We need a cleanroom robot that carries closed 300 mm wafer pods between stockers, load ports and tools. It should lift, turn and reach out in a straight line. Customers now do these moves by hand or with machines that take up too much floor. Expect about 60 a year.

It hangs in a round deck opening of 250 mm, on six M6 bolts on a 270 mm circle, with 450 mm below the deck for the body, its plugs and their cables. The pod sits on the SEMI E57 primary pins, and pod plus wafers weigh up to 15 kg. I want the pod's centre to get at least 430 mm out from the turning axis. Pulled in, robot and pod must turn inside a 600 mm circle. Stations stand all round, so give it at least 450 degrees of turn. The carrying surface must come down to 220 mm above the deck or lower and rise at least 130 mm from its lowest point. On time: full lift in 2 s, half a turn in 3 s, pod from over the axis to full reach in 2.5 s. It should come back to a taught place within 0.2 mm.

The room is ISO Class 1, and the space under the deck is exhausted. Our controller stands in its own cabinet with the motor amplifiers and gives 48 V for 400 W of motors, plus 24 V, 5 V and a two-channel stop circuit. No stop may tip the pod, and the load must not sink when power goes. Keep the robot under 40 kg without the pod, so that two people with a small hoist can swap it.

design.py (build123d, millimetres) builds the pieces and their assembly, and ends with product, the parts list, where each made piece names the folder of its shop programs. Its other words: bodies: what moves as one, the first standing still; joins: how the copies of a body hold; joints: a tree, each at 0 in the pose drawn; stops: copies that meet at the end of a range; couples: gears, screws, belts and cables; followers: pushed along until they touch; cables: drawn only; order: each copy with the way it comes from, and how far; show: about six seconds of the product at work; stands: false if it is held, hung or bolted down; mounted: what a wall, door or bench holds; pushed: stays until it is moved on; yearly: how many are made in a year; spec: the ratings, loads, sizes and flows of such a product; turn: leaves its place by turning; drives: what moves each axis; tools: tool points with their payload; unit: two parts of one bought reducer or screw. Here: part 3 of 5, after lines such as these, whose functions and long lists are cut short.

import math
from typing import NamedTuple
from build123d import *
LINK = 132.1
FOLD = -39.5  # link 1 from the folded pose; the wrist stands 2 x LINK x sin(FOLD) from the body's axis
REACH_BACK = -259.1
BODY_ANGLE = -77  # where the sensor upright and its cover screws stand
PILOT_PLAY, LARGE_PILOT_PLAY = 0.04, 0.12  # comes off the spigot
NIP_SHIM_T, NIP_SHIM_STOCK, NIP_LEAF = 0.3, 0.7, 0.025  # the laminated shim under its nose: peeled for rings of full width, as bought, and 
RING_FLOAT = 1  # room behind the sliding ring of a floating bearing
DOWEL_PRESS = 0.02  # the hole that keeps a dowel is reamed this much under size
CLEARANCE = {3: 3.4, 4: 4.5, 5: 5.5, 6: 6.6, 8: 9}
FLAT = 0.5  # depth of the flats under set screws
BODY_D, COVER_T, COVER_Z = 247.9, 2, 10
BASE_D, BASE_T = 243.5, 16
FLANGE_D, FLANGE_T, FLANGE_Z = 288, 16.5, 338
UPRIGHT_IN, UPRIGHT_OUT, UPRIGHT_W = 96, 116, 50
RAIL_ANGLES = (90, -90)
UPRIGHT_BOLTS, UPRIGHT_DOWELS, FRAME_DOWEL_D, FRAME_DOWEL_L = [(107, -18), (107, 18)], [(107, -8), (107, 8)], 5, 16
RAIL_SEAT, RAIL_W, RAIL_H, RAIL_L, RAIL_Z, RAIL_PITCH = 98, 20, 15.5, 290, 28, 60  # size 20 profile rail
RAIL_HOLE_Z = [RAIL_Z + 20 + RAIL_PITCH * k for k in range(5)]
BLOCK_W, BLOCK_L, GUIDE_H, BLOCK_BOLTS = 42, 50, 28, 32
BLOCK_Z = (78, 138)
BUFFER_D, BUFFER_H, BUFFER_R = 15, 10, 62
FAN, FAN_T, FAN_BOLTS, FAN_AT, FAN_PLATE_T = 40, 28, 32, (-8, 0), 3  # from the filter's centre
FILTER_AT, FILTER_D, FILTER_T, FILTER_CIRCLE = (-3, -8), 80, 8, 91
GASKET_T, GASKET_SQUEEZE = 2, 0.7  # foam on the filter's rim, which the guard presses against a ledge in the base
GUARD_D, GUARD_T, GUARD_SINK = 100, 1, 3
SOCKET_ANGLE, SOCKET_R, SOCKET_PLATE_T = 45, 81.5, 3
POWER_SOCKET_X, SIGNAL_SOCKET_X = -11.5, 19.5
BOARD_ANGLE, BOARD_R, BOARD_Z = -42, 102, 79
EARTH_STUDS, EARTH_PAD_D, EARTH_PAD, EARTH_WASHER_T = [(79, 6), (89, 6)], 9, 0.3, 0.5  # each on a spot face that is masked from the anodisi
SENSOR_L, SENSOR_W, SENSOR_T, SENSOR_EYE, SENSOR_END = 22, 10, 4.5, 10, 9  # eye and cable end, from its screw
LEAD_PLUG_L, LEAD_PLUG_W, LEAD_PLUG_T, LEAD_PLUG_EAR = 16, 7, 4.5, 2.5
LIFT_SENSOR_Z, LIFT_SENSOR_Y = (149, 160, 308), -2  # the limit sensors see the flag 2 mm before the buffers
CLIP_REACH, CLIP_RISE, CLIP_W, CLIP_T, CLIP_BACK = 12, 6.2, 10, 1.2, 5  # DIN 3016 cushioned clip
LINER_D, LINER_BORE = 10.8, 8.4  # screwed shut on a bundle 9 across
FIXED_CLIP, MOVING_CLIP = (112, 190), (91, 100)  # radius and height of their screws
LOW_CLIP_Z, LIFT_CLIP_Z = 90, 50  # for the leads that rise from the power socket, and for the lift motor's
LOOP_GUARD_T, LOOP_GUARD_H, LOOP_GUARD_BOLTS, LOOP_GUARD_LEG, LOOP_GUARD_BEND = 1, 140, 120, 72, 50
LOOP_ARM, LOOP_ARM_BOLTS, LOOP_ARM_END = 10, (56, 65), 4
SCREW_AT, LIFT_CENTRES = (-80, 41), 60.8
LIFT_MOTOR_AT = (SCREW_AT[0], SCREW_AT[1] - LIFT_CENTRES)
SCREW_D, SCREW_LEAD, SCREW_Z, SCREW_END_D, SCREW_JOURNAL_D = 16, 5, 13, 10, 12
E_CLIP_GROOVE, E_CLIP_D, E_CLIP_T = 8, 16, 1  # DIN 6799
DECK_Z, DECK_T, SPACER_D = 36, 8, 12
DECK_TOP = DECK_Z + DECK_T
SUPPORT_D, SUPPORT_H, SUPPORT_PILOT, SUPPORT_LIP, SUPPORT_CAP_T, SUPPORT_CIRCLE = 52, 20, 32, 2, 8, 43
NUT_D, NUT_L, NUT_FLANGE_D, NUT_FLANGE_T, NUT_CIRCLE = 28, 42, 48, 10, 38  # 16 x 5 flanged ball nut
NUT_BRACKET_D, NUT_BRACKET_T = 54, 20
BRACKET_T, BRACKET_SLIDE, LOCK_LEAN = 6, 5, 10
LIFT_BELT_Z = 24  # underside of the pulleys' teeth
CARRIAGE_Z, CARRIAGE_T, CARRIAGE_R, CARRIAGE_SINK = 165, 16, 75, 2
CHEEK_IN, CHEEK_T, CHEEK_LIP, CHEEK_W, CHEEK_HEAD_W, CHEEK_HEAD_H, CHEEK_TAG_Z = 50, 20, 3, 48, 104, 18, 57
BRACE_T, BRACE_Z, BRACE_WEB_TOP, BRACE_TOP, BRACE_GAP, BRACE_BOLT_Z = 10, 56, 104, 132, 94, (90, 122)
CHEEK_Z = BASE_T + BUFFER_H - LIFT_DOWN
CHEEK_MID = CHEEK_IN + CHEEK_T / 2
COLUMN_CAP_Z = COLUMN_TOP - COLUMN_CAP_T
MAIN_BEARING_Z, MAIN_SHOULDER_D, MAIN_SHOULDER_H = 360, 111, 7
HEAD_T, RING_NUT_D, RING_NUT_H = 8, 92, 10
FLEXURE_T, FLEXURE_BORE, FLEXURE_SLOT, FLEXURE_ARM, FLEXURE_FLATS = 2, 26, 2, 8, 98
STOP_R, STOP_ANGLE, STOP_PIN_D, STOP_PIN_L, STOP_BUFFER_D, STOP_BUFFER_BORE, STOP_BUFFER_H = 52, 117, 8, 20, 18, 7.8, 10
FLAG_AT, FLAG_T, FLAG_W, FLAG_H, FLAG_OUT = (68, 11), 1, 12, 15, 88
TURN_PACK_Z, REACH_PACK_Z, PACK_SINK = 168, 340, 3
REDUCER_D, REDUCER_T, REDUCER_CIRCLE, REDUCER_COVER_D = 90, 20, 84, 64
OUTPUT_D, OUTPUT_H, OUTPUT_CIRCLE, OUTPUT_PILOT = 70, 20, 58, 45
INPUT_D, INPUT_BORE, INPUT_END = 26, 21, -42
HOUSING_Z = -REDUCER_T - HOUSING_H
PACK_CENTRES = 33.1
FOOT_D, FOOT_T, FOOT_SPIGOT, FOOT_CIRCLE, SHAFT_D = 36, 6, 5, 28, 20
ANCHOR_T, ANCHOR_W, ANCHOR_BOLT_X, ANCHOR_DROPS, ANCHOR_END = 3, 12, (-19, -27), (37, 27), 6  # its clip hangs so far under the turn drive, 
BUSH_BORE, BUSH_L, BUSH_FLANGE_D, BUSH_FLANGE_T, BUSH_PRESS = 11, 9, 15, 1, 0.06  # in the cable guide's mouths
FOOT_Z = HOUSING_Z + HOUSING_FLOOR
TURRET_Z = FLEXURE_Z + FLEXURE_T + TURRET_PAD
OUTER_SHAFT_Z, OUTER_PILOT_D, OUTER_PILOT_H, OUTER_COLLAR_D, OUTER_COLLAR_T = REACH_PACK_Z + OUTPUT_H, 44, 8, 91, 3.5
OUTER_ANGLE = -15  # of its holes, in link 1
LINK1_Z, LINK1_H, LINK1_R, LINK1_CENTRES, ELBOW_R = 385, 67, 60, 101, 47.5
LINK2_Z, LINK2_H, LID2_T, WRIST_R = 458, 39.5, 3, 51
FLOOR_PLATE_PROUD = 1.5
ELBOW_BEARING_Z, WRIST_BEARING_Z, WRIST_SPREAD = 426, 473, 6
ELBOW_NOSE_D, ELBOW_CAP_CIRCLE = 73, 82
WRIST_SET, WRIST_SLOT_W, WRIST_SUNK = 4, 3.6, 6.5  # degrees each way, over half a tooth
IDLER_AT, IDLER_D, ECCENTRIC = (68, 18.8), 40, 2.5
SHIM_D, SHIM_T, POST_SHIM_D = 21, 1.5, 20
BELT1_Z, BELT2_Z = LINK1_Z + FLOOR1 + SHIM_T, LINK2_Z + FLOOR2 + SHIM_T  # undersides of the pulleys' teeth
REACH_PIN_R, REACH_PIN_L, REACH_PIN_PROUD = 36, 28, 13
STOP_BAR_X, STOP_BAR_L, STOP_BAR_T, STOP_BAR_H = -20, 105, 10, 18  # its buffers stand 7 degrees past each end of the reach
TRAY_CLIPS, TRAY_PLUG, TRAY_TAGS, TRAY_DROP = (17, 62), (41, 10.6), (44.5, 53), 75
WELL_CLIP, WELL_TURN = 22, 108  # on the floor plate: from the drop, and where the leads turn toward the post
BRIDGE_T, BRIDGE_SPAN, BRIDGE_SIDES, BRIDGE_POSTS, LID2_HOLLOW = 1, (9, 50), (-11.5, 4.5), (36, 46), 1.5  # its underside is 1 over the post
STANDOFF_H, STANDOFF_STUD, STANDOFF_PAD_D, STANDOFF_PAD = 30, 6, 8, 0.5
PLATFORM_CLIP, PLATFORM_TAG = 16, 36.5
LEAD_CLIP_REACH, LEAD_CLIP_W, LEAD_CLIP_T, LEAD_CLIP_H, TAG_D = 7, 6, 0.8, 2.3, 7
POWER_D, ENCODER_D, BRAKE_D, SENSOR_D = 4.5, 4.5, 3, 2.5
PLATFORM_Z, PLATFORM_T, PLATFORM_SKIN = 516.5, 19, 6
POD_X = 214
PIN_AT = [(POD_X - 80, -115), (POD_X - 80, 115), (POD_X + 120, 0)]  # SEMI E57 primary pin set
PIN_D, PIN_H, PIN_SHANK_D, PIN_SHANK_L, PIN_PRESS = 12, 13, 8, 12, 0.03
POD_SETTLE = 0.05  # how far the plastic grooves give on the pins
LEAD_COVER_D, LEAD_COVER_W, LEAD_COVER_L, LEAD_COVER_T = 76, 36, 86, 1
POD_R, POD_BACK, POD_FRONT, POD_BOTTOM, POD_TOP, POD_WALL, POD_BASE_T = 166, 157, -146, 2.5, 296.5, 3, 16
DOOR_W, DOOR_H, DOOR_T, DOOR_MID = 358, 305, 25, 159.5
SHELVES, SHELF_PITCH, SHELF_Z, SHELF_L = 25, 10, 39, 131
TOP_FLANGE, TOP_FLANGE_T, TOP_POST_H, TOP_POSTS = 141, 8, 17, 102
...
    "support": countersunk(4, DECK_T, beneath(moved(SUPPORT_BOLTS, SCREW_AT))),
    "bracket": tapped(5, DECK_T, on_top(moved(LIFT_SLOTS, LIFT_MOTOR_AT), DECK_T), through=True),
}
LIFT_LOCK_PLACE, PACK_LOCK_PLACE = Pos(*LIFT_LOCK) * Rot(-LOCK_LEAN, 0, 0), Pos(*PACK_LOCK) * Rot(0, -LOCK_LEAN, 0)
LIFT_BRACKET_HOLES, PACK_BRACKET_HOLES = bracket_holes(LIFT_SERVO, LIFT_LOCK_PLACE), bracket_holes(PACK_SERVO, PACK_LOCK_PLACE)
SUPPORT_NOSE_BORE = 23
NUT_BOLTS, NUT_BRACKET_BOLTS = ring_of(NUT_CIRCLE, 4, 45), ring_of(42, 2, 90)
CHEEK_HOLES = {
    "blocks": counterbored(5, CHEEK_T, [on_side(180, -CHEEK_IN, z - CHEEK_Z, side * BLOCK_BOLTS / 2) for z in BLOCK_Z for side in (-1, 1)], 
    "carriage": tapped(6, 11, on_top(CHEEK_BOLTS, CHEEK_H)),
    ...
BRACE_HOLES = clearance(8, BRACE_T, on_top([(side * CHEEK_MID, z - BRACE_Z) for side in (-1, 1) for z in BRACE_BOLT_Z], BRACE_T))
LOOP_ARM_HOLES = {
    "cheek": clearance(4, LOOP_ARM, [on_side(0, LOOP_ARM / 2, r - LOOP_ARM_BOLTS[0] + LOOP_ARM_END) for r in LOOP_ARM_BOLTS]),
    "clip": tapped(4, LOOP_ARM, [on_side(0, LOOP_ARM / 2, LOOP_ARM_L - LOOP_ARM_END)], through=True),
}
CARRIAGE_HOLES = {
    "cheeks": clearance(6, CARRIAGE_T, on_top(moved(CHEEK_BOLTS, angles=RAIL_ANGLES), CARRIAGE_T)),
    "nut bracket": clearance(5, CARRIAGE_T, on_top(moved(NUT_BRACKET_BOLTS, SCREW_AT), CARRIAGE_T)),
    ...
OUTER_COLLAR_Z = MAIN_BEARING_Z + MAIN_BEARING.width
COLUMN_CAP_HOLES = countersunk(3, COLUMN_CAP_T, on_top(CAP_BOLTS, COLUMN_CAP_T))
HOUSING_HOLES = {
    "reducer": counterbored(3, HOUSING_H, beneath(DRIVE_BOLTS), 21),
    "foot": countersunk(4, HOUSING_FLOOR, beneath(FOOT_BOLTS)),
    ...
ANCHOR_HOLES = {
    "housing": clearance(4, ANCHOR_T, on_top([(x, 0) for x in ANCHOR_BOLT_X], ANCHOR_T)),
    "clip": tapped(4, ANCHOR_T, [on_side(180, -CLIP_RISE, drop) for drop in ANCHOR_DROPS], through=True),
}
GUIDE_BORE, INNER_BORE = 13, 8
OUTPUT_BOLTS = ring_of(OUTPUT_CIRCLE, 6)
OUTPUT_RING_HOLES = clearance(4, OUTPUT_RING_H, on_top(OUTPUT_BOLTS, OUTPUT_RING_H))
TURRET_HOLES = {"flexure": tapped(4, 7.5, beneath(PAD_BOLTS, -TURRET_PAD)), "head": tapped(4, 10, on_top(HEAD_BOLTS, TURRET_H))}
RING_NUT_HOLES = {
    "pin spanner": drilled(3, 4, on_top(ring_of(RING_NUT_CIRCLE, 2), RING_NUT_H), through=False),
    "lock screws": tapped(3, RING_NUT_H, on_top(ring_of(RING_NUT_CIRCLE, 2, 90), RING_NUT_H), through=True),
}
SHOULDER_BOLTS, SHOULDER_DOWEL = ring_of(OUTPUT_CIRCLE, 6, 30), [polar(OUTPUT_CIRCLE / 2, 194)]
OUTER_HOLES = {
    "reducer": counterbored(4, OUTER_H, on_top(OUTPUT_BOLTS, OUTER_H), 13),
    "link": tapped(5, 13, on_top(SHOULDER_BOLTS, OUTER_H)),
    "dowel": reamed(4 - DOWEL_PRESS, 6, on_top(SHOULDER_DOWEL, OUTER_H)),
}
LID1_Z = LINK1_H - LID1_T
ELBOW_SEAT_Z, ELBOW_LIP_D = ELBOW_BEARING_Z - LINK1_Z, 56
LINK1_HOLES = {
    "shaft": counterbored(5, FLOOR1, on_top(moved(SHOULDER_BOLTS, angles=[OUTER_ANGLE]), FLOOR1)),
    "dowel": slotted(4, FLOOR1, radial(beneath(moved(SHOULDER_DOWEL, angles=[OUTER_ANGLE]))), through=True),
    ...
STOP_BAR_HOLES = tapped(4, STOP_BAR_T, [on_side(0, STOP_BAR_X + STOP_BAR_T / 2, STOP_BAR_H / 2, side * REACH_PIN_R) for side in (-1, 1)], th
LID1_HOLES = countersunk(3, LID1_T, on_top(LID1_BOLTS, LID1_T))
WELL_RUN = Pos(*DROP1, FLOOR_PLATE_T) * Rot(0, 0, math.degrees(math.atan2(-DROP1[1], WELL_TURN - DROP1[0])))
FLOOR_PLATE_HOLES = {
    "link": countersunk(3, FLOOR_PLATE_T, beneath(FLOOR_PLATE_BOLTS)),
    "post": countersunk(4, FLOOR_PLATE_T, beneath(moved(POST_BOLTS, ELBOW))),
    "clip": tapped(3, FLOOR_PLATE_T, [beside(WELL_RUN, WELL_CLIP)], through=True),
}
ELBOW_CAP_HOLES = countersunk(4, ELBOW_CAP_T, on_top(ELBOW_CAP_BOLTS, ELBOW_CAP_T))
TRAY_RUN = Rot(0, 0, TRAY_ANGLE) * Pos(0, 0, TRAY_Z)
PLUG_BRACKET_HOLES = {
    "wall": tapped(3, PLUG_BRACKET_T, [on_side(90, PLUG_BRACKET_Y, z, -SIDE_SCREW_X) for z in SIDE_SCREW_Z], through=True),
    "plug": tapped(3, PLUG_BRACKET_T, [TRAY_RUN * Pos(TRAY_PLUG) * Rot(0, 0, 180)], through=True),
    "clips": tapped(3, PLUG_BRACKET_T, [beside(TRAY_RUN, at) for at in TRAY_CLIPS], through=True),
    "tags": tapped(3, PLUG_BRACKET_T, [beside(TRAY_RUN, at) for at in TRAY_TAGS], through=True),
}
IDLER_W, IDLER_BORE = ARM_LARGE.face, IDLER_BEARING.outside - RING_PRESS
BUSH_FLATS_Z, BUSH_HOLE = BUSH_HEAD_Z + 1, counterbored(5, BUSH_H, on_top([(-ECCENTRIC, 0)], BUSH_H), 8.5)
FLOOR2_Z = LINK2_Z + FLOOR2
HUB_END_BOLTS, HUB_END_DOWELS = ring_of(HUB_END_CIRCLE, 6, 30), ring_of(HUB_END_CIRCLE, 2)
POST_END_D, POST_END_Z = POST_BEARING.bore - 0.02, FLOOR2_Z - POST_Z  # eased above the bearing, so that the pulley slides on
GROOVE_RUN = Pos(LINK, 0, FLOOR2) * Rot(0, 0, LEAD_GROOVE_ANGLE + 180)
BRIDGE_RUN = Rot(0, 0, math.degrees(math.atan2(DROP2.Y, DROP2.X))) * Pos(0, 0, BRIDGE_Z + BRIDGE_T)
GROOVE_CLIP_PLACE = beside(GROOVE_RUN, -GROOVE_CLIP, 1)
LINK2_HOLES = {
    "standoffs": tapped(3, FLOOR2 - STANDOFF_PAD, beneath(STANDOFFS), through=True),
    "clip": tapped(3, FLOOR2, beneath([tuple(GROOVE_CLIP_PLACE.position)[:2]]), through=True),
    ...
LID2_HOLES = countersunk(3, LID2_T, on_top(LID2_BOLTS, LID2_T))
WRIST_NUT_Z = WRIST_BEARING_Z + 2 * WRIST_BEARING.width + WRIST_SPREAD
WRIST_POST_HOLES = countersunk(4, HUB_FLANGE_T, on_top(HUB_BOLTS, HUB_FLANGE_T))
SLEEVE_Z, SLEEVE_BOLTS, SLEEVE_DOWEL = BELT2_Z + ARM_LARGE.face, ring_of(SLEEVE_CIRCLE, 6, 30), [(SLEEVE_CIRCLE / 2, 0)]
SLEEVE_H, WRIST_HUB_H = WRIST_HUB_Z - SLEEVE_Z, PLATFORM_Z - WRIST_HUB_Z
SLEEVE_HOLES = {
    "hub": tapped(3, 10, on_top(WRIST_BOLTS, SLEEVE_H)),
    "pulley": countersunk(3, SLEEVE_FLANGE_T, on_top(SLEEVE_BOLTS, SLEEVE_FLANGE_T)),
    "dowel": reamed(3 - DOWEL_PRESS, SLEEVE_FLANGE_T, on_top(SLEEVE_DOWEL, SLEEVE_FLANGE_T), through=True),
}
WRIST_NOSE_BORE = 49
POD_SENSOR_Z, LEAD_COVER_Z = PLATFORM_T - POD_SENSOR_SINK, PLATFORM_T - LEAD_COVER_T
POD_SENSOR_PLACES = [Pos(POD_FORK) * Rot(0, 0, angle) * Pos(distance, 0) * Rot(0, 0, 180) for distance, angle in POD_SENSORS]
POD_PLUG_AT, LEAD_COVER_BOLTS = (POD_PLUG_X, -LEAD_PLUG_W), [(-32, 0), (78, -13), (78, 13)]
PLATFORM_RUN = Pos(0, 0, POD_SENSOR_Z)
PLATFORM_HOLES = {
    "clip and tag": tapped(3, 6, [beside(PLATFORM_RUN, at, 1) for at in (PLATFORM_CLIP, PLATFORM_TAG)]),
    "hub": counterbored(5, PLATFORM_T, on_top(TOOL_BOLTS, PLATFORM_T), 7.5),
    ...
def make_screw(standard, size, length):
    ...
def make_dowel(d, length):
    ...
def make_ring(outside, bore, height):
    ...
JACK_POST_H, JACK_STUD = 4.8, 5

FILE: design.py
def make_jack_post():
    """The plug's locking screw goes into it."""
    with BuildPart() as post:
        with BuildSketch():
            RegularPolygon(2.4, 6, major_radius=False)
            Circle(1.4, mode=Mode.SUBTRACT)
        extrude(amount=JACK_POST_H)
        Cylinder(1.5, 1, align=STANDING)
        Cylinder(1.5, JACK_STUD, align=FROM_MOUTH)
    return post.part


def make_locknut(size, thread):
    """A slotted bearing nut; it bears with its nose, at z = 0."""
    with BuildPart() as nut:
        revolve(lathe_sketch(section(0, [(size.nose, 0.8), (size.outside, size.height)], [(thread.d, None)], 0.3)), Axis.Z)
        with PolarLocations(size.outside / 2, 4, 45):
            Box(4, 3 if thread.d < 15 else 4 if thread.d < 25 else 5, size.height, align=STANDING, mode=Mode.SUBTRACT)
    return nut.part


def make_rings(bearing):
    """A bearing's inner and outer ring."""
    split, rings = bearing.bore + 0.32 * (bearing.outside - bearing.bore), []
    for inside, outside in ((bearing.bore, split), (split + 0.4, bearing.outside)):
        with BuildPart() as ring:
            revolve(lathe_sketch(section(0, [(outside, bearing.width)], [(inside, None)], 0.3)), Axis.Z)
        rings.append(ring.part)
    return rings


# ================================================================ bought: motors, reducers, screw, guides and belts
def make_servo(servo):
    holes = ring_of(servo.circle, servo.screws, 45)
    with BuildPart() as case:
        extrude(rounded_slab(servo.side, servo.side, 3), servo.flange_t)
        with BuildSketch(Plane.XY.offset(servo.flange_t)):
            Rectangle(servo.side, servo.side)
            with Locations(*ring_of(servo.circle + 4, 4, 45)):
                RectangleRounded(2 * servo.screw + 3, 2 * servo.screw + 3, 3, mode=Mode.SUBTRACT)
        extrude(amount=servo.length - servo.flange_t)
        Cylinder(servo.pilot_d / 2 - 0.01, 2.5, align=FROM_MOUTH)
        with Locations(*[on_side(angle, servo.side / 2, z) for angle, z in servo.plugs]):
            Box(12, SERVO_PLUG_W, SERVO_PLUG, align=STANDING)
        with Locations((0, 0, -2.5)):
            Cylinder(servo.shaft_d / 2 + 0.05, 30, align=STANDING, mode=Mode.SUBTRACT)
        drill(clearance(servo.screw, servo.flange_t, on_top(holes, servo.flange_t)))
    return case.part


def servo_key(servo):
    return key_place(servo.key, servo.shaft_d, servo.key.length / 2 + 2 - servo.shaft_l)


def make_servo_shaft(servo):
    with BuildPart() as shaft:
        revolve(lathe_sketch(section(-servo.shaft_l, [(servo.shaft_d, 27.4)])), Axis.Z)
        if servo.key:
            key_seat(servo.key, servo_key(servo))
        else:
            flat_on(servo.shaft_d, -servo.shaft_l, -5)
    return shaft.part


def tooth_outline(pulley):
    belt = pulley.belt
    x, y = polar(belt.groove_d / 2, 90 + belt.flank)
    out, wider = polar(belt.groove_depth, belt.flank)
    with BuildSketch() as groove:
        with BuildLine():
            ThreePointArc((x, y), (-belt.groove_d / 2, 0), (x, -y))
            Polyline((x, -y), (x + out, -y - wider), (x + out, y + wider), (x, y))
        make_face()
    with BuildSketch() as sketch:
        Circle(pulley.tip_d / 2)
        with PolarLocations(pulley.groove_r, pulley.teeth):
            add(groove.sketch, mode=Mode.SUBTRACT)
        fillet([v for v in sketch.vertices() if math.hypot(v.X, v.Y) > pulley.tip_d / 2 - 0.01], belt.tip_radius)
    return sketch.sketch

def toothed(pulley, bore, key=None, hub_d=0, upper_rim=True):
    """A stock pulley in the part that is being built: its teeth start at z = 0, over a flange and the hub."""
    bottom = -RIM_T - PULLEY_HUB_H * bool(hub_d)
    extrude(tooth_outline(pulley), pulley.face, dir=(0, 0, 1))
    with Locations(*[(0, 0, z) for z in (-RIM_T, pulley.face)[:1 + upper_rim]]):
        Cylinder(pulley.rim_d / 2, RIM_T, align=STANDING)
    if hub_d:
        Cylinder(hub_d / 2, -bottom, align=FROM_MOUTH)
    seat(bore, pulley.top - bottom, *beneath([(0, 0)], bottom))
    if key:
        with Locations((0, 0, bottom)):
            Box(bore / 2 + key.way, key.width, pulley.top - bottom, align=(Align.MIN, Align.CENTER, Align.MIN), mode=Mode.SUBTRACT)


def radial_taps(size, outside, bore, heights, angles):
    return tapped(size, (outside - bore) / 2 + 0.6, [on_side(a, outside / 2, z) for z in heights for a in angles], through=True)


def wheel_holes(wheel):
    return radial_taps(wheel.screw, wheel.hub_d, wheel.bore, [-RIM_T - PULLEY_HUB_H / 2], wheel.angles)


def make_wheel(wheel):
    with BuildPart() as pulley:
        toothed(wheel.pulley, wheel.bore, wheel.key, wheel.hub_d, bool(wheel.key))
        drill(wheel_holes(wheel))
    return pulley.part


REACH_RANGE = [round(math.degrees(math.asin(REACH_BACK / (2 * LINK))) - FOLD, 1), 90 - FOLD]
LINK1_ANGLE = 270 + FOLD - BODY_ANGLE  # on the turret
# Two set screws, one over the other, lock the shoulder pulley against its key's play. They go in from the elbow's side, between two of the holes for the link's screws
SHOULDER_SET_ANGLE, SHOULDER_SET_ZS = LINK1_ANGLE + OUTER_ANGLE, (ARM_LARGE.face / 4, 3 * ARM_LARGE.face / 4)
SHOULDER_SET_SCREW, SHOULDER_SET_L, SHOULDER_TAPPED_D = 5, 10, 44  # the last: the circle on which the threads begin
SHOULDER_PULLEY_HOLES = {
    "link screws": drilled(11, ARM_LARGE.height, on_top(moved(SHOULDER_BOLTS, angles=[LINK1_ANGLE + OUTER_ANGLE]), ARM_LARGE.top)),
    "stop pin": reamed(STOP_PIN_D - DOWEL_PRESS, REACH_PIN_L - REACH_PIN_PROUD, on_top([polar(REACH_PIN_R, LINK1_ANGLE + sum(REACH_RANGE) / 2)], ARM_LARGE.top)),
    "set screw ways": clearance(SHOULDER_SET_SCREW, (ARM_LARGE.tip_d - SHOULDER_TAPPED_D) / 2, [on_side(SHOULDER_SET_ANGLE, ARM_LARGE.tip_d / 2, z) for z in SHOULDER_SET_ZS]),
    "set screws": radial_taps(SHOULDER_SET_SCREW, SHOULDER_TAPPED_D, SHAFT_BEARING.bore, SHOULDER_SET_ZS, [SHOULDER_SET_ANGLE]),
}
ELBOW_PULLEY_HOLES = {"hub": counterbored(3, ARM_SMALL.height, beneath(HUB_END_BOLTS, -RIM_T)), "dowels": slotted(3, 8, radial(on_top(HUB_END_DOWELS, ARM_SMALL.top)))}
POST_PULLEY_HOLES = radial_taps(4, ARM_SMALL.tip_d, POST_BEARING.bore, [ARM_SMALL.face / 2], (135, 225))
WRIST_PULLEY_HOLES = {"sleeve": tapped(3, 9, on_top(SLEEVE_BOLTS, ARM_LARGE.face)), "dowel": slotted(3, 6, radial(on_top(SLEEVE_DOWEL, ARM_LARGE.face)))}


def make_arm_pulley(pulley, bore, key, *holes, recess=None, upper_rim=True):
    with BuildPart() as wheel:
        toothed(pulley, bore, key, upper_rim=upper_rim)
        if recess:
            seat(*recess, Pos(0, 0, pulley.top))
        drill(*holes)
    return wheel.part


def make_reducer_case():
    with BuildPart() as case:
        revolve(lathe_sketch(section(-REDUCER_T - 4, [(REDUCER_COVER_D - PILOT_PLAY, -REDUCER_T), (REDUCER_D - LARGE_PILOT_PLAY, 0)], [(INPUT_D + 0.1, -10), (OUTPUT_D + 0.06, None)])), Axis.Z)
        drill(clearance(3, REDUCER_T, on_top(ring_of(REDUCER_CIRCLE, 12, 15), 0)))
    return case.part


OUTPUT_HOLES = tapped(4, 9, on_top(OUTPUT_BOLTS, OUTPUT_H))


def make_reducer_output():
    with BuildPart() as output:
        revolve(lathe_sketch(section(-9.95, [(OUTPUT_D - PILOT_PLAY, OUTPUT_H)], [(INPUT_D + 0.1, OUTPUT_H - 3), (OUTPUT_PILOT, None)])), Axis.Z)
        drill(OUTPUT_HOLES)
    return output.part


def make_reducer_input():
    with BuildPart() as shaft:
        revolve(lathe_sketch(section(INPUT_END, [(INPUT_D - 0.02, OUTPUT_H - 5)], [(INPUT_BORE, None)])), Axis.Z)
        flat_on(INPUT_D, INPUT_END, -REDUCER_T - 6)
    return shaft.part


SCREW_BEARING_Z, TOP_BEARING_Z = DECK_TOP + SUPPORT_LIP, FLANGE_Z + TOP_SEAT_DEPTH - TOP_BEARING.width
SCREW_THREAD = Thread(SCREW_JOURNAL_D, 1, LIFT_BELT_Z + LIFT_LARGE.top - SCREW_Z, SCREW_BEARING_Z - SCREW_Z)
E_CLIP_Z = LIFT_BELT_Z - RIM_T - PULLEY_HUB_H - E_CLIP_T - 0.05
SCREW_END_KEY = key_place(SCREW_KEY, SCREW_END_D, LIFT_BELT_Z + 2 - SCREW_Z)


def make_ball_screw():
    steps = [(SCREW_END_D - 0.02, SCREW_THREAD.low), (SCREW_JOURNAL_D, SCREW_THREAD.high + 2 * SCREW_BEARING.width), (SCREW_D, TOP_BEARING_Z - 3 - SCREW_Z), (14, TOP_BEARING_Z - RING_FLOAT - SCREW_Z), (TOP_BEARING.bore, TOP_BEARING_Z + TOP_BEARING.width - SCREW_Z)]
    with BuildPart() as screw:
        revolve(lathe_sketch(section(0, steps, lead_in=0.3)), Axis.Z)
        with BuildSketch(Plane.XY.offset(E_CLIP_Z - SCREW_Z)):
            Circle(SCREW_END_D)
            Circle(E_CLIP_GROOVE / 2, mode=Mode.SUBTRACT)
        extrude(amount=E_CLIP_T + 0.05, mode=Mode.SUBTRACT)
        key_seat(SCREW_KEY, SCREW_END_KEY)
    return screw.part


NUT_HOLES = clearance(5, NUT_FLANGE_T, beneath(NUT_BOLTS, -NUT_FLANGE_T))


def make_ball_nut():
    with BuildPart() as nut:
        revolve(lathe_sketch(section(-NUT_FLANGE_T, [(NUT_FLANGE_D, 0), (NUT_D - PILOT_PLAY, NUT_L - NUT_FLANGE_T)], [(SCREW_D + 0.1, None)])), Axis.Z)
        Box(NUT_FLANGE_D, 40, 2 * NUT_L, mode=Mode.INTERSECT)
        drill(NUT_HOLES)
    return nut.part


def rail_section(play=0):
    with BuildSketch() as sketch:
        Rectangle(RAIL_H + play, RAIL_W + 2 * play, align=(Align.MAX, Align.CENTER))
        with Locations(*[(-RAIL_H / 2, side * (RAIL_W / 2 + 0.5)) for side in (-1, 1)]):
            Circle(2.8 - play, mode=Mode.SUBTRACT)
    return sketch.sketch


RAIL_HOLES = counterbored(5, RAIL_H, [on_side(180, RAIL_H, z - RAIL_Z) for z in RAIL_HOLE_Z], 8.5)
BLOCK_HOLES = tapped(5, 7, [on_side(180, GUIDE_H, 0, side * BLOCK_BOLTS / 2) for side in (-1, 1)])


def make_rail():
    with BuildPart() as rail:
        extrude(rail_section(), RAIL_L)
        drill(RAIL_HOLES)
    return rail.part


def make_block():
    with BuildPart() as block:
        with Locations((-GUIDE_H, 0)):
            Box(GUIDE_H - 4.5, BLOCK_W, BLOCK_L - 18, align=(Align.MIN, Align.CENTER, Align.CENTER))
        with Locations((1 - GUIDE_H, 0)):
            Box(GUIDE_H - 5.5, BLOCK_W - 2, BLOCK_L, align=(Align.MIN, Align.CENTER, Align.CENTER))
        extrude(rail_section(0.04), BLOCK_L, both=True, mode=Mode.SUBTRACT)
        drill(BLOCK_HOLES)
    return block.part


def make_belt(belt, wheels):
    """A toothed belt round wheels (x, y, pitch radius) taken anticlockwise; an idler on its back has a negative radius."""
    # the teeth that lie in the pulleys' grooves are left out
    spans = list(zip(wheels, wheels[1:] + wheels[:1]))
    normals = [math.degrees(math.atan2(v - y, u - x) - math.acos((r - s) / math.hypot(u - x, v - y))) for (x, y, r), (u, v, s) in spans]

    def on(wheel, angle, out):
        return Vector(wheel[:2]) + Vector(polar(wheel[2] + out, angle))

    def loop(out):
        with BuildLine() as line:
            for k, (wheel, following) in enumerate(spans):
                way = math.copysign(1, wheel[2])
                wrap = way * (way * (normals[k] - normals[k - 1]) % 360)
                ThreePointArc(*[on(wheel, normals[k - 1] + wrap * part, out) for part in (0, 0.5, 1)])
                Line(on(wheel, normals[k], out), on(following, normals[k], out))
        return Face(line.wire())

    tooth_r, teeth = belt.groove_d / 2, []
    for (wheel, following), normal in zip(spans, normals):
        start, end = [on(w, normal, tooth_r - belt.groove_depth - belt.cord + 0.1) for w in (wheel, following)]
        teeth += [start + (end - start).normalized() * belt.pitch * (k + 0.5) for k in range(int((end - start).length / belt.pitch))]
    teeth = [t for t in teeth if all((t - Vector(x, y)).length > r + tooth_r for x, y, r in wheels)]
    back, land = loop(belt.back - belt.cord), loop(-belt.cord)
    with BuildPart() as band:
        with BuildSketch():
            add(back)
            add(land, mode=Mode.SUBTRACT)
            with Locations(*teeth):
                Circle(tooth_r)
        extrude(amount=belt.width, dir=(0, 0, 1))
    return band.part


# ================================================================ bought: small parts
def make_buffer():
    with BuildPart() as buffer:
        revolve(lathe_sketch(section(-6, [(4, 0), (BUFFER_D, BUFFER_H)])), Axis.Z)
    return buffer.part


def make_fan():
    with BuildPart() as fan:
        extrude(rounded_slab(FAN, FAN, 3), FAN_T)
        Hole(FAN / 2 - 1)
        Cylinder(10, FAN_T - 1, align=STANDING)
        with PolarLocations(0, 2, 45, 180):
            Box(2, FAN - 1, 6, align=STANDING)
        with Locations(*[Rot(0, 0, k * 360 / 5) * Pos(13, 0, 18) * Rot(50, 0, 0) for k in range(5)]):
            Box(9, 14, 0.8)
        drill(clearance(3, FAN_T, on_top(corners(FAN_BOLTS / 2, FAN_BOLTS / 2), FAN_T)))
    return fan.part


def make_filter():
    # 315 cm2 of pleated medium; the pleats are left out
    with BuildPart() as pad:
        Cylinder(FILTER_RIM_D / 2, FILTER_T, align=STANDING)
    return pad.part


def make_filter_gasket():
    """Comes bonded to the filter's rim, and is drawn at its free thickness."""
    return make_ring(FILTER_RIM_D, AIR_D, GASKET_T)


SOCKET_FLANGE_T, SIGNAL_FLANGE_T, SOCKET_REAR = 2, 1, 6


def make_power_socket():
    with BuildPart() as socket:
        extrude(rounded_slab(28, 28, 2), SOCKET_FLANGE_T)
        revolve(lathe_sketch(section(-16, [(POWER_SOCKET_D, 0), (POWER_SOCKET_D - 3, SOCKET_REAR)], [(19, -5), (0, None)])), Axis.Z)
        with Locations((0, 9.5, -16)):
            Box(2, 2, 11, align=STANDING)
        drill(clearance(3, SOCKET_FLANGE_T, on_top(POWER_SOCKET_BOLTS, SOCKET_FLANGE_T)))
    return socket.part


def make_signal_socket():
    """Its flange lies under the plate, and all 6 mm of its shell stand free."""
    with BuildPart() as socket:
        extrude(rounded_slab(12.5, 53, 1.5), -SIGNAL_FLANGE_T)
        extrude(rounded_slab(*[size - 0.4 for size in SIGNAL_CUT_OUT], 2), SOCKET_PLATE_T + SOCKET_REAR)
        with BuildSketch() as shell:
            Trapezoid(39, 7.9, 80, rotation=90)
            fillet(shell.vertices(), 2)
        extrude(amount=-SIGNAL_FLANGE_T - 6)
        drill(drilled(3.1, SIGNAL_FLANGE_T, on_top(SIGNAL_SOCKET_BOLTS, 0)))
    return socket.part


def make_lead_plug():
    """A mated pair. Its origin is the screw in its ear, and the leads run along x."""
    with BuildPart() as plug:
        extrude(slot((0, 0), (0, LEAD_PLUG_W / 2), LEAD_PLUG_W), LEAD_PLUG_EAR)
        extrude(rounded_slab(LEAD_PLUG_L, LEAD_PLUG_W, 0.5, (0, LEAD_PLUG_W)), LEAD_PLUG_T)
        Hole(1.6)
    return plug.part


def make_sensor():
    """Its origin is its screw; it looks up from near its -x end, and its lead leaves at +x."""
    with BuildPart() as sensor:
        extrude(rounded_slab(SENSOR_L, SENSOR_W, 1, (SENSOR_END - SENSOR_L / 2, 0)), SENSOR_T)
        Hole(1.6)
        drill(drilled(3, 0.4, on_top([(-SENSOR_EYE, -2), (-SENSOR_EYE, 2)], SENSOR_T)))
    return sensor.part


def make_clip():
    """The band of a cushioned P-clip: its tab lies on z = 0, and the cables run along y."""
    with BuildPart() as clip:
        with BuildSketch(Plane.XZ):
            with Locations((CLIP_REACH, CLIP_RISE)):
                Circle(LINER_D / 2 + CLIP_T / 2)
            with Locations((-CLIP_BACK, 0)):
                Rectangle(CLIP_REACH + CLIP_BACK, CLIP_T, align=Align.MIN)
            with Locations((CLIP_REACH, CLIP_RISE)):
                Circle(LINER_D / 2, mode=Mode.SUBTRACT)
        extrude(amount=CLIP_W / 2, both=True)
        Hole(CLEARANCE[4] / 2)
    return clip.part


def make_clip_liner():
    """The clip's rubber, with a lip round each edge of the band."""
    lip, half = LINER_D + CLIP_T, CLIP_W / 2
    with BuildPart() as liner:
        revolve(lathe_sketch(section(-half - 1, [(lip, -half), (LINER_D, half), (lip, half + 1)], [(LINER_BORE, None)], 0.2)), Axis.Z)
    return liner.part


def make_lead_clip():
    """Squeezes two leads, side by side, onto the face that it is screwed to. Its origin is its screw, and they run along x."""
    with BuildPart() as clip:
        extrude(rounded_slab(LEAD_CLIP_W, 2 * (LEAD_CLIP_REACH - SENSOR_D) - 1, 0.5), LEAD_CLIP_T)
        with Locations((0, LEAD_CLIP_REACH)):
            Box(LEAD_CLIP_W, 2 * (SENSOR_D + LEAD_CLIP_T), LEAD_CLIP_H + LEAD_CLIP_T, align=STANDING)
            Box(LEAD_CLIP_W, 2 * SENSOR_D, LEAD_CLIP_H, align=STANDING, mode=Mode.SUBTRACT)
        Hole(1.6)
    return clip.part


TAG_REACH = LEAD_CLIP_REACH - SENSOR_D / 2


def make_bond_tag():
    """A flag terminal. Its origin is its screw, and its barrel, which takes a wire at each end, lies along x."""
    with BuildPart() as tag:
        Cylinder(TAG_D / 2, LEAD_CLIP_T, align=STANDING)
        Box(LEAD_CLIP_W, TAG_REACH, LEAD_CLIP_T, align=(Align.CENTER, Align.MIN, Align.MIN))
        with Locations((0, TAG_REACH)):
            Box(LEAD_CLIP_W, SENSOR_D, SENSOR_D, align=STANDING)
        Hole(1.6)
    return tag.part


def make_standoff():
    with BuildPart() as standoff:
        with BuildSketch():
            RegularPolygon(2.75, 6, major_radius=False)
        extrude(amount=STANDOFF_H)
        Cylinder(1.5, STANDOFF_STUD, align=FROM_MOUTH)
        drill(tapped(3, STANDOFF_STUD, on_top([(0, 0)], STANDOFF_H)))
    return standoff.part


def make_guide_bush():
    """Its flange lies on z = 0."""
    with BuildPart() as bush:
        revolve(lathe_sketch(section(-BUSH_L, [(GUIDE_BORE + BUSH_PRESS, 0), (BUSH_FLANGE_D, BUSH_FLANGE_T)], [(BUSH_BORE, None)], 0.3)), Axis.Z)
    return bush.part


LUG_T, LUG_L = 0.8, 15


def make_earth_lug():
    with BuildPart() as lug:
        extrude(slot((0, 0), (0, 5), 8), LUG_T)
        with Locations((0, 7, 0)):
            Box(4.5, LUG_L - 7, 4.5, align=(Align.CENTER, Align.MIN, Align.MIN))
        Hole(2.15)
    return lug.part


# ================================================================ the pod that it carries; origin under the wafers' centre, on the platform
def pod_plan(inset=0, front=POD_FRONT):
    with BuildSketch() as sketch:
        Circle(POD_R - inset)
        Rectangle(-front, 2 * (POD_R - inset), align=(Align.MAX, Align.CENTER))
        with Locations((front, 0)):
            Rectangle(POD_BACK - inset - front, 2 * POD_R, align=(Align.MIN, Align.CENTER), mode=Mode.INTERSECT)
    return sketch.sketch


def door_sketch(inset, x):
    return rounded_slab(DOOR_W - 2 * inset, DOOR_H - 2 * inset, 22 - inset).moved(Plane.YZ.offset(x).location * Pos(0, DOOR_MID))


HANDLE_PLACES = [Pos(HANDLE_AT[0], -side * (POD_R + HANDLE_PAD_T), HANDLE_AT[1]) * Rot(0, HANDLE_TILT, 0) * Rot(90 - 90 * side, 0, 0) for side in (1, -1)]


def make_pod_shell():
    floor = POD_BOTTOM + POD_BASE_T
    with BuildPart() as shell:
        extrude(at_height(pod_plan(), POD_BOTTOM), POD_TOP - POD_BOTTOM)
        fillet(shell.edges().group_by(Axis.Z)[-1].filter_by(lambda edge: edge.center().X > POD_FRONT + 1), 4)
        with BuildPart() as panel:
            extrude(at_height(rounded_slab(20, 144, 5, (POD_BACK - 9.5, 0)), POD_BOTTOM), POD_TOP - POD_BOTTOM - 1)
            fillet(panel.edges().group_by(Axis.Z)[-1], 4)
        with BuildPart() as frame:
            extrude(door_sketch(0, POD_FRONT - DOOR_T), DOOR_T, dir=(1, 0, 0))
            fillet(frame.faces().sort_by(Axis.X)[-1].edges(), 8)
        for place in HANDLE_PLACES:
            extrude(rounded_slab(HANDLE_PAD_L, HANDLE_PAD_H, 12).moved(place * Rot(-90, 0, 0)), 3 * HANDLE_PAD_T)
        pocket(pod_plan(POD_WALL, POD_FRONT - 5), floor + POD_WALL, POD_TOP - POD_WALL)
        pocket(pod_plan(POD_WALL, POD_FRONT + POD_WALL), POD_BOTTOM, floor)
        extrude(door_sketch(5, POD_FRONT - DOOR_T), DOOR_T - 5, dir=(1, 0, 0), mode=Mode.SUBTRACT)
        with Locations(*[(POD_FRONT + SHELF_L / 2, side * (POD_R - 11), SHELF_Z + k * SHELF_PITCH) for k in range(SHELVES) for side in (-1, 1)]):
            Box(SHELF_L, 20, 2)
    return shell.part


def make_pod_door():
    with BuildPart() as door:
        extrude(door_sketch(5.05, POD_FRONT - DOOR_T), DOOR_T - 5, dir=(1, 0, 0))
        extrude(door_sketch(9, POD_FRONT - DOOR_T + 2), DOOR_T - 7, dir=(1, 0, 0), mode=Mode.SUBTRACT)
    return door.part


def make_pod_base():
    """Its three V-grooves point at the wafers' centre and take the platform's pins."""
    apex = PIN_H - PIN_D / 2 + PIN_D / math.sqrt(2) - POD_SETTLE
    with BuildPart() as base:
        extrude(at_height(pod_plan(POD_WALL + 0.05, POD_FRONT + POD_WALL + 0.05), POD_BOTTOM), POD_BASE_T)
        for x, y in moved(PIN_AT, (-POD_X, 0)):
            with BuildSketch(Plane((x, y, 0), x_dir=(-y, x, 0), z_dir=(x, y, 0))):
                Polygon((-apex, 0), (apex, 0), (0, apex), align=None)
            extrude(amount=30, both=True, mode=Mode.SUBTRACT)
        for x in (-45, 45):
            pocket(rounded_slab(60, 130, 10, (x - 10, 0)), POD_BOTTOM, POD_BOTTOM + POD_BASE_T - 3)
    return base.part


def make_pod_flange():
    half = TOP_FLANGE / 2
    with BuildPart() as flange:
        with BuildSketch(Plane.XY.offset(TOP_POST_H)) as plan:
            Rectangle(TOP_FLANGE, TOP_FLANGE)
            chamfer(plan.vertices(), 8)
            with Locations((0, half), (0, -half), (-half, 0), (half, -30), (half, 0), (half, 50)):
                Rectangle(7, 7, rotation=45, mode=Mode.SUBTRACT)
            Circle(21, mode=Mode.SUBTRACT)
        extrude(amount=TOP_FLANGE_T)
        with GridLocations(TOP_POSTS, TOP_POSTS, 2, 2):
            Cylinder(6, TOP_POST_H, align=STANDING)
        drill(drilled(6, 10, on_top(corners(TOP_POSTS / 2, TOP_POSTS / 2), TOP_POST_H + TOP_FLANGE_T)))
    return flange.part


def make_pod_handle():
    """A bow that stands on a pad on the pod's side wall, toward -y."""
    with BuildPart() as handle:
        with BuildSketch():
            RectangleRounded(HANDLE_L, 2 * HANDLE_OUT, 18)
            RectangleRounded(HANDLE_L - 24, 2 * HANDLE_OUT - 24, 8, mode=Mode.SUBTRACT)
        extrude(amount=HANDLE_H / 2, both=True)
        fillet(handle.edges().filter_by(Plane.XY), 4.5)
        split(bisect_by=Plane.XZ)
    return handle.part


# ================================================================ places
BODY = Rot(0, 0, BODY_ANGLE)
ARM1 = Rot(0, 0, 270 + FOLD)
ELBOW_AXIS = ARM1 * Pos(LINK, 0)
ARM2 = ELBOW_AXIS * Rot(0, 0, 180 - 2 * FOLD)
WRIST_AXIS = ARM2 * Pos(LINK, 0)
HAND = Pos(WRIST_AXIS.position)
FLIP = Rot(180, 0, 0)


def high(z):
    return Pos(0, 0, z)


LINK1, LINK2, PLATFORM = ARM1 * high(LINK1_Z), ARM2 * high(LINK2_Z), HAND * high(PLATFORM_Z)
POD = PLATFORM * Pos(POD_X, 0, PLATFORM_T)
SIDES = [BODY * Rot(0, 0, a) for a in RAIL_ANGLES]
SCREW_AXIS, LIFT_MOTOR = BODY * Pos(*SCREW_AT), BODY * Pos(*LIFT_MOTOR_AT, DECK_TOP + BRACKET_T)
CARRIAGE, TURRET = BODY * high(CARRIAGE_Z), BODY * high(TURRET_Z)
PACKS = [BODY * high(TURN_PACK_Z), BODY * high(REACH_PACK_Z)]
HOUSINGS = [pack * high(HOUSING_Z) for pack in PACKS]
PACK_BRACKETS = [housing * Pos(PACK_CENTRES, 0) * FLIP for housing in HOUSINGS]
PACK_MOTORS = [bracket * high(BRACKET_T) for bracket in PACK_BRACKETS]
PACK_PULLEYS = [pack * Pos(PACK_CENTRES, 0, INPUT_END) for pack in PACKS]
INPUT_PULLEYS = [pack * high(INPUT_END + PACK_LARGE.face) * FLIP for pack in PACKS]
OUTER = ARM1 * Rot(0, 0, OUTER_ANGLE) * high(OUTER_SHAFT_Z)
RING_NUT_PLACE = OUTER * high(MAIN_BEARING_Z - OUTER_SHAFT_Z) * FLIP
FLOOR_PLATE, STOP_BAR = LINK1 * high(-FLOOR_PLATE_PROUD), LINK1 * high(LID1_Z - STOP_BAR_H)
TRAY, WELL, BRIDGE, GROOVE = LINK1 * TRAY_RUN, FLOOR_PLATE * WELL_RUN, LINK2 * BRIDGE_RUN, LINK2 * GROOVE_RUN
BRACE = BODY * Plane((-CHEEK_W / 2, 0, BRACE_Z), x_dir=(0, -1, 0), z_dir=(-1, 0, 0)).location
ANCHORS = [housing * Pos(0, CLIP_REACH) * FLIP for housing in HOUSINGS]
FILTER = BODY * Pos(FILTER_AT)
BOARD = BODY * Rot(0, 0, BOARD_ANGLE) * Plane((BOARD_R, 0, BOARD_Z), x_dir=(0, -1, 0), z_dir=(-1, 0, 0)).location
SOCKETS = BODY * SOCKET_PLACE * high(SOCKET_PLATE_T)
BELT2 = WRIST_AXIS * Rot(0, 0, 180)
IDLERS = [frame * Pos(*IDLER_AT, z - SHIM_T) for frame, z in ((ARM1, BELT1_Z), (BELT2, BELT2_Z))]
SENSORS = [*[BODY * Plane((UPRIGHT_IN, LIFT_SENSOR_Y, z), x_dir=(0, -1, 0), z_dir=(-1, 0, 0)).location for z in LIFT_SENSOR_Z],
           *[PLATFORM * place * high(POD_SENSOR_Z) for place in POD_SENSOR_PLACES]]
LEAD_PLUGS = [LINK1 * PLUG_BRACKET_HOLES["plug"].places[0], PLATFORM * Pos(*POD_PLUG_AT, POD_SENSOR_Z)]
LOOP_ARMS = [BODY * Plane(((CHEEK_W + LOOP_ARM) / 2, side * (LOOP_ARM_BOLTS[0] - LOOP_ARM_END), MOVING_CLIP[1]), x_dir=(1, 0, 0), z_dir=(0, side, 0)).location for side in (1, -1)]
LOOP_GUARDS = [BODY * Plane((FIXED_CLIP[0], side * UPRIGHT_W / 2, FIXED_CLIP[1] + LOOP_GUARD_BOLTS / 2), x_dir=(-1, 0, 0), z_dir=(0, side, 0)).location for side in (1, -1)]
# the loops' fixed and moving ends, the leads from the power socket, the lift motor's leads; then the two ends of the turn's twist
CLIPS = [*[guard * Pos(0, -side * LOOP_GUARD_BOLTS / 2, LOOP_GUARD_T) for guard, side in zip(LOOP_GUARDS, (1, -1))],
         *[BODY * Plane((CHEEK_W / 2 + LOOP_ARM, side * MOVING_CLIP[0], MOVING_CLIP[1]), x_dir=(0, side, 0), z_dir=(1, 0, 0)).location for side in (1, -1)],
         BODY * Plane((FIXED_CLIP[0], UPRIGHT_W / 2, LOW_CLIP_Z), x_dir=(-1, 0, 0), z_dir=(0, 1, 0)).location,
         BODY * Plane((-UPRIGHT_W / 2, -FIXED_CLIP[0], LIFT_CLIP_Z), x_dir=(0, 1, 0), z_dir=(-1, 0, 0)).location]
ANCHOR_CLIPS = [anchor * Plane((CLIP_RISE, 0, drop), x_dir=(0, 1, 0), z_dir=(-1, 0, 0)).location for anchor, drop in zip(ANCHORS, ANCHOR_DROPS)]
LEAD_CLIPS = [*[beside(TRAY, at) for at in TRAY_CLIPS], beside(WELL, WELL_CLIP), beside(BRIDGE, BRIDGE_POSTS[0]), LINK2 * GROOVE_CLIP_PLACE, beside(PLATFORM * PLATFORM_RUN, PLATFORM_CLIP, 1)]
BOND_TAGS = [BODY * Plane((CHEEK_W / 2, CHEEK_MID, CHEEK_TAG_Z), x_dir=(0, 1, 0), z_dir=(1, 0, 0)).location,
             *[beside(TRAY, at) for at in TRAY_TAGS], beside(BRIDGE, BRIDGE_POSTS[1]), beside(PLATFORM * PLATFORM_RUN, PLATFORM_TAG, 1)]
GUIDE_BUSHES = [PACKS[0] * high(FOOT_Z - FOOT_SPIGOT) * FLIP, PACKS[0] * high(OUTPUT_H)]
SCREW_PULLEY, LIFT_PULLEY = SCREW_AXIS * high(LIFT_BELT_Z), BODY * Pos(*LIFT_MOTOR_AT, LIFT_BELT_Z + LIFT_SMALL.face) * FLIP
SHOULDER_PULLEY, ELBOW_PULLEY, POST_PULLEY, WRIST_PULLEY = BODY * high(BELT1_Z), ARM2 * high(BELT1_Z), ELBOW_AXIS * high(BELT2_Z), HAND * high(BELT2_Z)
SLEEVE = HAND * high(SLEEVE_Z)
# name: outside, bore, and its place on an outer ring
NIP_SHIMS = {
    "Screw shim": (SCREW_BEARING.outside - 0.1, SUPPORT_NOSE_BORE, SCREW_AXIS * high(SCREW_BEARING_Z + 2 * SCREW_BEARING.width)),
    "Main shim": (MAIN_BEARING.outside - 0.1, MAIN_SHOULDER_D, high(OUTER_COLLAR_Z)),
    "Elbow shim": (ELBOW_NOSE_D - 0.2, ELBOW_LIP_D, ELBOW_AXIS * high(ELBOW_BEARING_Z + 2 * ELBOW_BEARING.width)),
    "Wrist shim": (WRIST_BEARING.outside - 0.1, WRIST_NOSE_BORE, WRIST_AXIS * high(WRIST_NUT_Z)),
}


def seated(frames, holes, lift=0):
    """The places of the screws in a set of holes, for each of the frames in which the piece stands."""
    return [frame * place * high(lift) for frame in (frames if isinstance(frames, list) else [frames]) for place in holes.seats]

def set_screws(frames, holes, outside, shaft_d, length):
    """The places of set screws whose tips bear on a shaft."""
    return seated(frames, holes, length - (outside - shaft_d) / 2)


def wheel_screws(frames, wheel):
    return set_screws(frames, wheel_holes(wheel), wheel.hub_d, wheel.bore - 2 * FLAT * (not wheel.key), wheel.screw_l)


# Every screw and locknut goes in with a medium thread locker, but for those that carry earth: these are stainless and go in dry.
DRY_SCREWS = ("Earth screw", "Bond screw", "Plug bracket screw")
# name: standard, size, length, places
SCREWS = {
    "Foot screw": ("ISO4762", 6, 20, seated(BODY, BASE_HOLES["uprights"])),
    "Flange screw": ("ISO4762", 6, 20, seated(BODY * high(FLANGE_Z), FLANGE_HOLES["uprights"])),
    "Levelling screw": ("ISO4026", 8, 16, seated(BODY * high(FLANGE_Z), FLANGE_HOLES["levelling"], -0.3)),
    "Cover screw": ("ISO10642", 3, 8, seated(BODY * high(COVER_Z), COVER_HOLES["screws"])),
    "Rail screw": ("ISO4762", 5, 16, seated([side * Pos(RAIL_SEAT, 0, RAIL_Z) for side in SIDES], RAIL_HOLES)),
    "Block screw": ("ISO4762", 5, 16, seated([side * high(CHEEK_Z) for side in SIDES], CHEEK_HOLES["blocks"])),
    "Fan screw": ("ISO4762", 3, 35, seated(FILTER * high(BASE_T), FAN_PLATE_HOLES, FAN_T)),
    "Fan plate screw": ("ISO4762", 3, 8, seated(BODY, BASE_HOLES["fan plate"], FAN_PLATE_T)),
    "Guard screw": ("ISO7380", 3, 6, seated(BODY, BASE_HOLES["guard"], GUARD_T)),
    "Socket plate screw": ("ISO4762", 3, 8, seated(BODY, BASE_HOLES["sockets"], SOCKET_PLATE_T)),
    "Socket screw": ("ISO4762", 3, 5, seated(BODY * SOCKET_PLACE, SOCKET_PLATE_HOLES["power"], SOCKET_FLANGE_T)),
    "Earth screw": ("ISO4762", 4, 8, seated(BODY, BASE_HOLES["earth"], EARTH_WASHER_T + LUG_T)),
    "Board post screw": ("ISO4762", 4, 20, seated(BODY, BASE_HOLES["posts"])),
    "Board screw": ("ISO4762", 3, 8, seated(BOARD, BOARD_HOLES)),
    "Deck screw": ("ISO4762", 5, 40, seated(BODY * high(DECK_Z), DECK_HOLES["base"])),
    "Support screw": ("ISO10642", 4, 35, seated(BODY * high(DECK_Z), DECK_HOLES["support"])),
    "Lift bracket screw": ("ISO4762", 5, 12, seated(BODY * high(DECK_Z), DECK_HOLES["bracket"], BRACKET_T)),
    "Lift motor screw": ("ISO4762", 5, 12, seated(LIFT_MOTOR * high(-BRACKET_T), LIFT_BRACKET_HOLES["motor"], LIFT_SERVO.flange_t)),
    "Lock screw": ("ISO4026", 3, 6, [place * high(6.2) for place in (LIFT_MOTOR * high(-BRACKET_T) * LIFT_LOCK_PLACE, *[bracket * PACK_LOCK_PLACE for bracket in PACK_BRACKETS])]),
    "Screw pulley screw": ("ISO4026", SCREW_WHEEL.screw, SCREW_WHEEL.screw_l, wheel_screws(SCREW_PULLEY, SCREW_WHEEL)),
    "Motor pulley screw": ("ISO4026", PACK_WHEEL.screw, PACK_WHEEL.screw_l, wheel_screws(LIFT_PULLEY, LIFT_WHEEL) + wheel_screws(PACK_PULLEYS, PACK_WHEEL)),
    "Input pulley screw": ("ISO4026", INPUT_WHEEL.screw, INPUT_WHEEL.screw_l, wheel_screws(INPUT_PULLEYS, INPUT_WHEEL)),
    "Ball nut screw": ("ISO4762", 5, 20, seated(SCREW_AXIS * high(CARRIAGE_Z - NUT_BRACKET_T), NUT_HOLES)),
    "Nut bracket screw": ("ISO4762", 5, 25, seated(CARRIAGE, CARRIAGE_HOLES["nut bracket"])),
    "Cheek screw": ("ISO4762", 6, 25, seated(CARRIAGE, CARRIAGE_HOLES["cheeks"])),
    "Brace screw": ("ISO4762", 8, 25, seated(BRACE, BRACE_HOLES)),
    "Column screw": ("ISO4762", 4, 20, seated(CARRIAGE, CARRIAGE_HOLES["column"])),
    "Column cap screw": ("ISO10642", 3, 12, seated(BODY * high(COLUMN_CAP_Z), COLUMN_CAP_HOLES)),
    "Flag screw": ("ISO4762", 3, 6, seated(CARRIAGE, CARRIAGE_HOLES["flag"], FLAG_T)),
    "Loop arm screw": ("ISO4762", 4, 16, seated(LOOP_ARMS, LOOP_ARM_HOLES["cheek"])),
    "Clip screw": ("ISO7380", 4, 8, [clip * high(CLIP_T) for clip in CLIPS]),
    "Loop guard screw": ("ISO7380", 4, 8, [guard * Pos(0, side * LOOP_GUARD_BOLTS / 2, LOOP_GUARD_T) for guard, side in zip(LOOP_GUARDS, (1, -1))]),
    "Anchor screw": ("ISO4762", 4, 8, seated(ANCHORS, ANCHOR_HOLES["housing"])),
    "Anchor clip screw": ("ISO7380", 4, 6, [clip * high(CLIP_T) for clip in ANCHOR_CLIPS]),
    "Lead clip screw": ("ISO7380", 3, 6, [clip * high(LEAD_CLIP_T) for clip in LEAD_CLIPS]),
    "Bond screw": ("ISO7380", 3, 6, [tag * high(LEAD_CLIP_T) for tag in BOND_TAGS]),
    "Sensor screw": ("ISO7380", 3, 10, [sensor * high(SENSOR_T) for sensor in SENSORS]),
    "Lead plug screw": ("ISO7380", 3, 5, [plug * high(LEAD_PLUG_EAR) for plug in LEAD_PLUGS]),
    "Drive screw": ("ISO4762", 3, 40, seated(HOUSINGS, HOUSING_HOLES["reducer"])),
    "Shaft foot screw": ("ISO10642", 4, 12, seated(HOUSINGS, HOUSING_HOLES["foot"])),
    "Pack bracket screw": ("ISO4762", 4, 12, seated(HOUSINGS, HOUSING_HOLES["bracket"], BRACKET_T)),
    "Pack motor screw": ("ISO4762", 4, 10, seated(PACK_BRACKETS, PACK_BRACKET_HOLES["motor"], PACK_SERVO.flange_t)),
    "Turret screw": ("ISO4762", 4, 20, seated(PACKS[0] * high(OUTPUT_H), OUTPUT_RING_HOLES, FLEXURE_T)),
    "Flexure screw": ("ISO7380", 4, 8, seated(TURRET, TURRET_HOLES["flexure"], FLEXURE_T)),
    "Head screw": ("ISO4762", 4, 16, seated(TURRET, TURRET_HOLES["head"], HEAD_T)),
    "Ring nut screw": ("ISO4026", 3, 10, seated(RING_NUT_PLACE, RING_NUT_HOLES["lock screws"])),
    "Outer shaft screw": ("ISO4762", 4, 20, seated(OUTER, OUTER_HOLES["reducer"])),
    "Shoulder screw": ("ISO4762", 5, 16, seated(LINK1, LINK1_HOLES["shaft"])),
    "Shoulder pulley screw": ("ISO4026", SHOULDER_SET_SCREW, SHOULDER_SET_L, set_screws(SHOULDER_PULLEY, SHOULDER_PULLEY_HOLES["set screws"], SHOULDER_TAPPED_D, SHAFT_BEARING.bore, SHOULDER_SET_L)),
    "Lid 1 screw": ("ISO10642", 3, 16, seated(LINK1 * high(LID1_Z), LID1_HOLES)),
    "Elbow cap screw": ("ISO10642", 4, 12, seated(LINK1 * Pos(LINK, 0, LINK1_H), ELBOW_CAP_HOLES)),
    "Floor plate screw": ("ISO10642", 3, 12, seated(FLOOR_PLATE, FLOOR_PLATE_HOLES["link"])),
    "Elbow post screw": ("ISO10642", 4, 10, seated(FLOOR_PLATE, FLOOR_PLATE_HOLES["post"])),
    "Plug bracket screw": ("ISO10642", 3, 12, seated(LINK1, LINK1_HOLES["plug bracket"])),
    "Idler screw": ("ISO4762", 5, 30, seated(IDLERS, BUSH_HOLE)),
    "Elbow pulley screw": ("ISO4762", 3, 35, seated(ELBOW_PULLEY, ELBOW_PULLEY_HOLES["hub"])),
    "Post pulley screw": ("ISO4026", 4, 8, set_screws(POST_PULLEY, POST_PULLEY_HOLES, ARM_SMALL.tip_d, POST_END_D, 8)),
    "Hub screw": ("ISO10642", 4, 12, seated(LINK2, LINK2_HOLES["hub"]) + seated(WRIST_AXIS * high(FLOOR2_Z), WRIST_POST_HOLES)),
    "Wrist pulley screw": ("ISO10642", 3, 12, seated(SLEEVE, SLEEVE_HOLES["pulley"])),
    "Lid 2 screw": ("ISO10642", 3, 10, seated(LINK2 * high(LINK2_H), LID2_HOLES)),
    "Wrist hub screw": ("ISO4762", 3, 16, seated(SLEEVE, SLEEVE_HOLES["hub"], WRIST_HUB_H - WRIST_SUNK)),
    "Platform screw": ("ISO4762", 5, 20, seated(PLATFORM, PLATFORM_HOLES["hub"])),
    "Lead cover screw": ("ISO7380", 3, 6, seated(PLATFORM, PLATFORM_HOLES["cover"], LEAD_COVER_T)),
}


def copies(shape, places):
    return [place * shape for place in places]


def screws(name):
    standard, size, length, places = SCREWS[name]
    return copies(make_screw(standard, size, length), places)


def nip_shim(name):
    outside, bore, place = NIP_SHIMS[name]
    return place * make_ring(outside, bore, NIP_SHIM_T)


def dowels(frames, holes, depth):
    """The places of dowel pins that sit depth deep in a set of holes."""
    return seated(frames, holes, -depth)


if __name__ == "__main__":
    main, elbow, wrist, thrust, top, between, post, idler = [make_rings(b) for b in (MAIN_BEARING, ELBOW_BEARING, WRIST_BEARING, SCREW_BEARING, TOP_BEARING, SHAFT_BEARING, POST_BEARING, IDLER_BEARING)]
    elbow_seats = [ELBOW_AXIS * high(ELBOW_BEARING_Z + k * ELBOW_BEARING.width) for k in (0, 1)]
    wrist_seats = [WRIST_AXIS * high(WRIST_BEARING_Z + k * (WRIST_BEARING.width + WRIST_SPREAD)) for k in (0, 1)]
    thrust_seats = [SCREW_AXIS * high(SCREW_BEARING_Z + k * SCREW_BEARING.width) for k in (0, 1)]
    idler_seats = [place * high(z) for place in IDLERS for z in (SHIM_T, SHIM_T + IDLER_W - IDLER_BEARING.width)]
    outputs = [PACKS[0], OUTER * high(-OUTPUT_H)]
    arm_belt = make_belt(ARM_BELT, [(0, 0, ARM_LARGE.pitch_r), (LINK, 0, ARM_SMALL.pitch_r), (*IDLER_AT, -(IDLER_D / 2 + ARM_BELT.back - ARM_BELT.cord))])
    pack_belt = make_belt(PACK_BELT, [(0, 0, PACK_LARGE.pitch_r), (PACK_CENTRES, 0, PACK_SMALL.pitch_r)])
    lift_belt = make_belt(LIFT_BELT, [(0, 0, LIFT_LARGE.pitch_r), (0, -LIFT_CENTRES, LIFT_SMALL.pitch_r)])
    buffers = seated(BODY, BASE_HOLES["buffers"]) + seated(BODY * high(FLANGE_Z), FLANGE_HOLES["buffers"]) + seated(STOP_BAR, STOP_BAR_HOLES)

    assembly = Compound(children=[
        BODY * make_base(),  # Base plate-1
        BODY * high(FLANGE_Z) * make_flange(),  # Flange-1
        BODY * high(COVER_Z) * make_cover(),  # Cover-1
        *copies(make_rail_upright(), [side * high(BASE_T) for side in SIDES]),  # Rail upright
        *copies(make_dowel(FRAME_DOWEL_D, FRAME_DOWEL_L), dowels([side * high(BASE_T) for side in SIDES], RAIL_UPRIGHT_HOLES["dowels"], FRAME_DOWEL_L / 2)),  # Frame dowel
        BODY * high(BASE_T) * make_sensor_upright(),  # Sensor upright-1
        *copies(make_rail(), [side * Pos(RAIL_SEAT, 0, RAIL_Z) for side in SIDES]),  # Rail
        *copies(make_block(), [side * Pos(RAIL_SEAT, 0, z) for side in SIDES for z in BLOCK_Z]),  # Rail block
        *copies(make_buffer(), buffers),  # Buffer
        FILTER * high(BASE_T) * make_fan_plate(),  # Fan plate-1
        FILTER * Pos(*FAN_AT, BASE_T + FAN_PLATE_T) * make_fan(),  # Fan-1
        FILTER * high(GUARD_SINK) * make_filter(),  # Filter-1
        FILTER * high(GUARD_SINK + FILTER_T) * make_filter_gasket(),  # Filter gasket-1
        FILTER * high(GUARD_SINK - GUARD_T) * make_filter_guard(),  # Filter guard-1
        BODY * SOCKET_PLACE * make_socket_plate(),  # Socket plate-1
        SOCKETS * Pos(POWER_SOCKET_X, 0) * make_power_socket(),  # Power socket-1
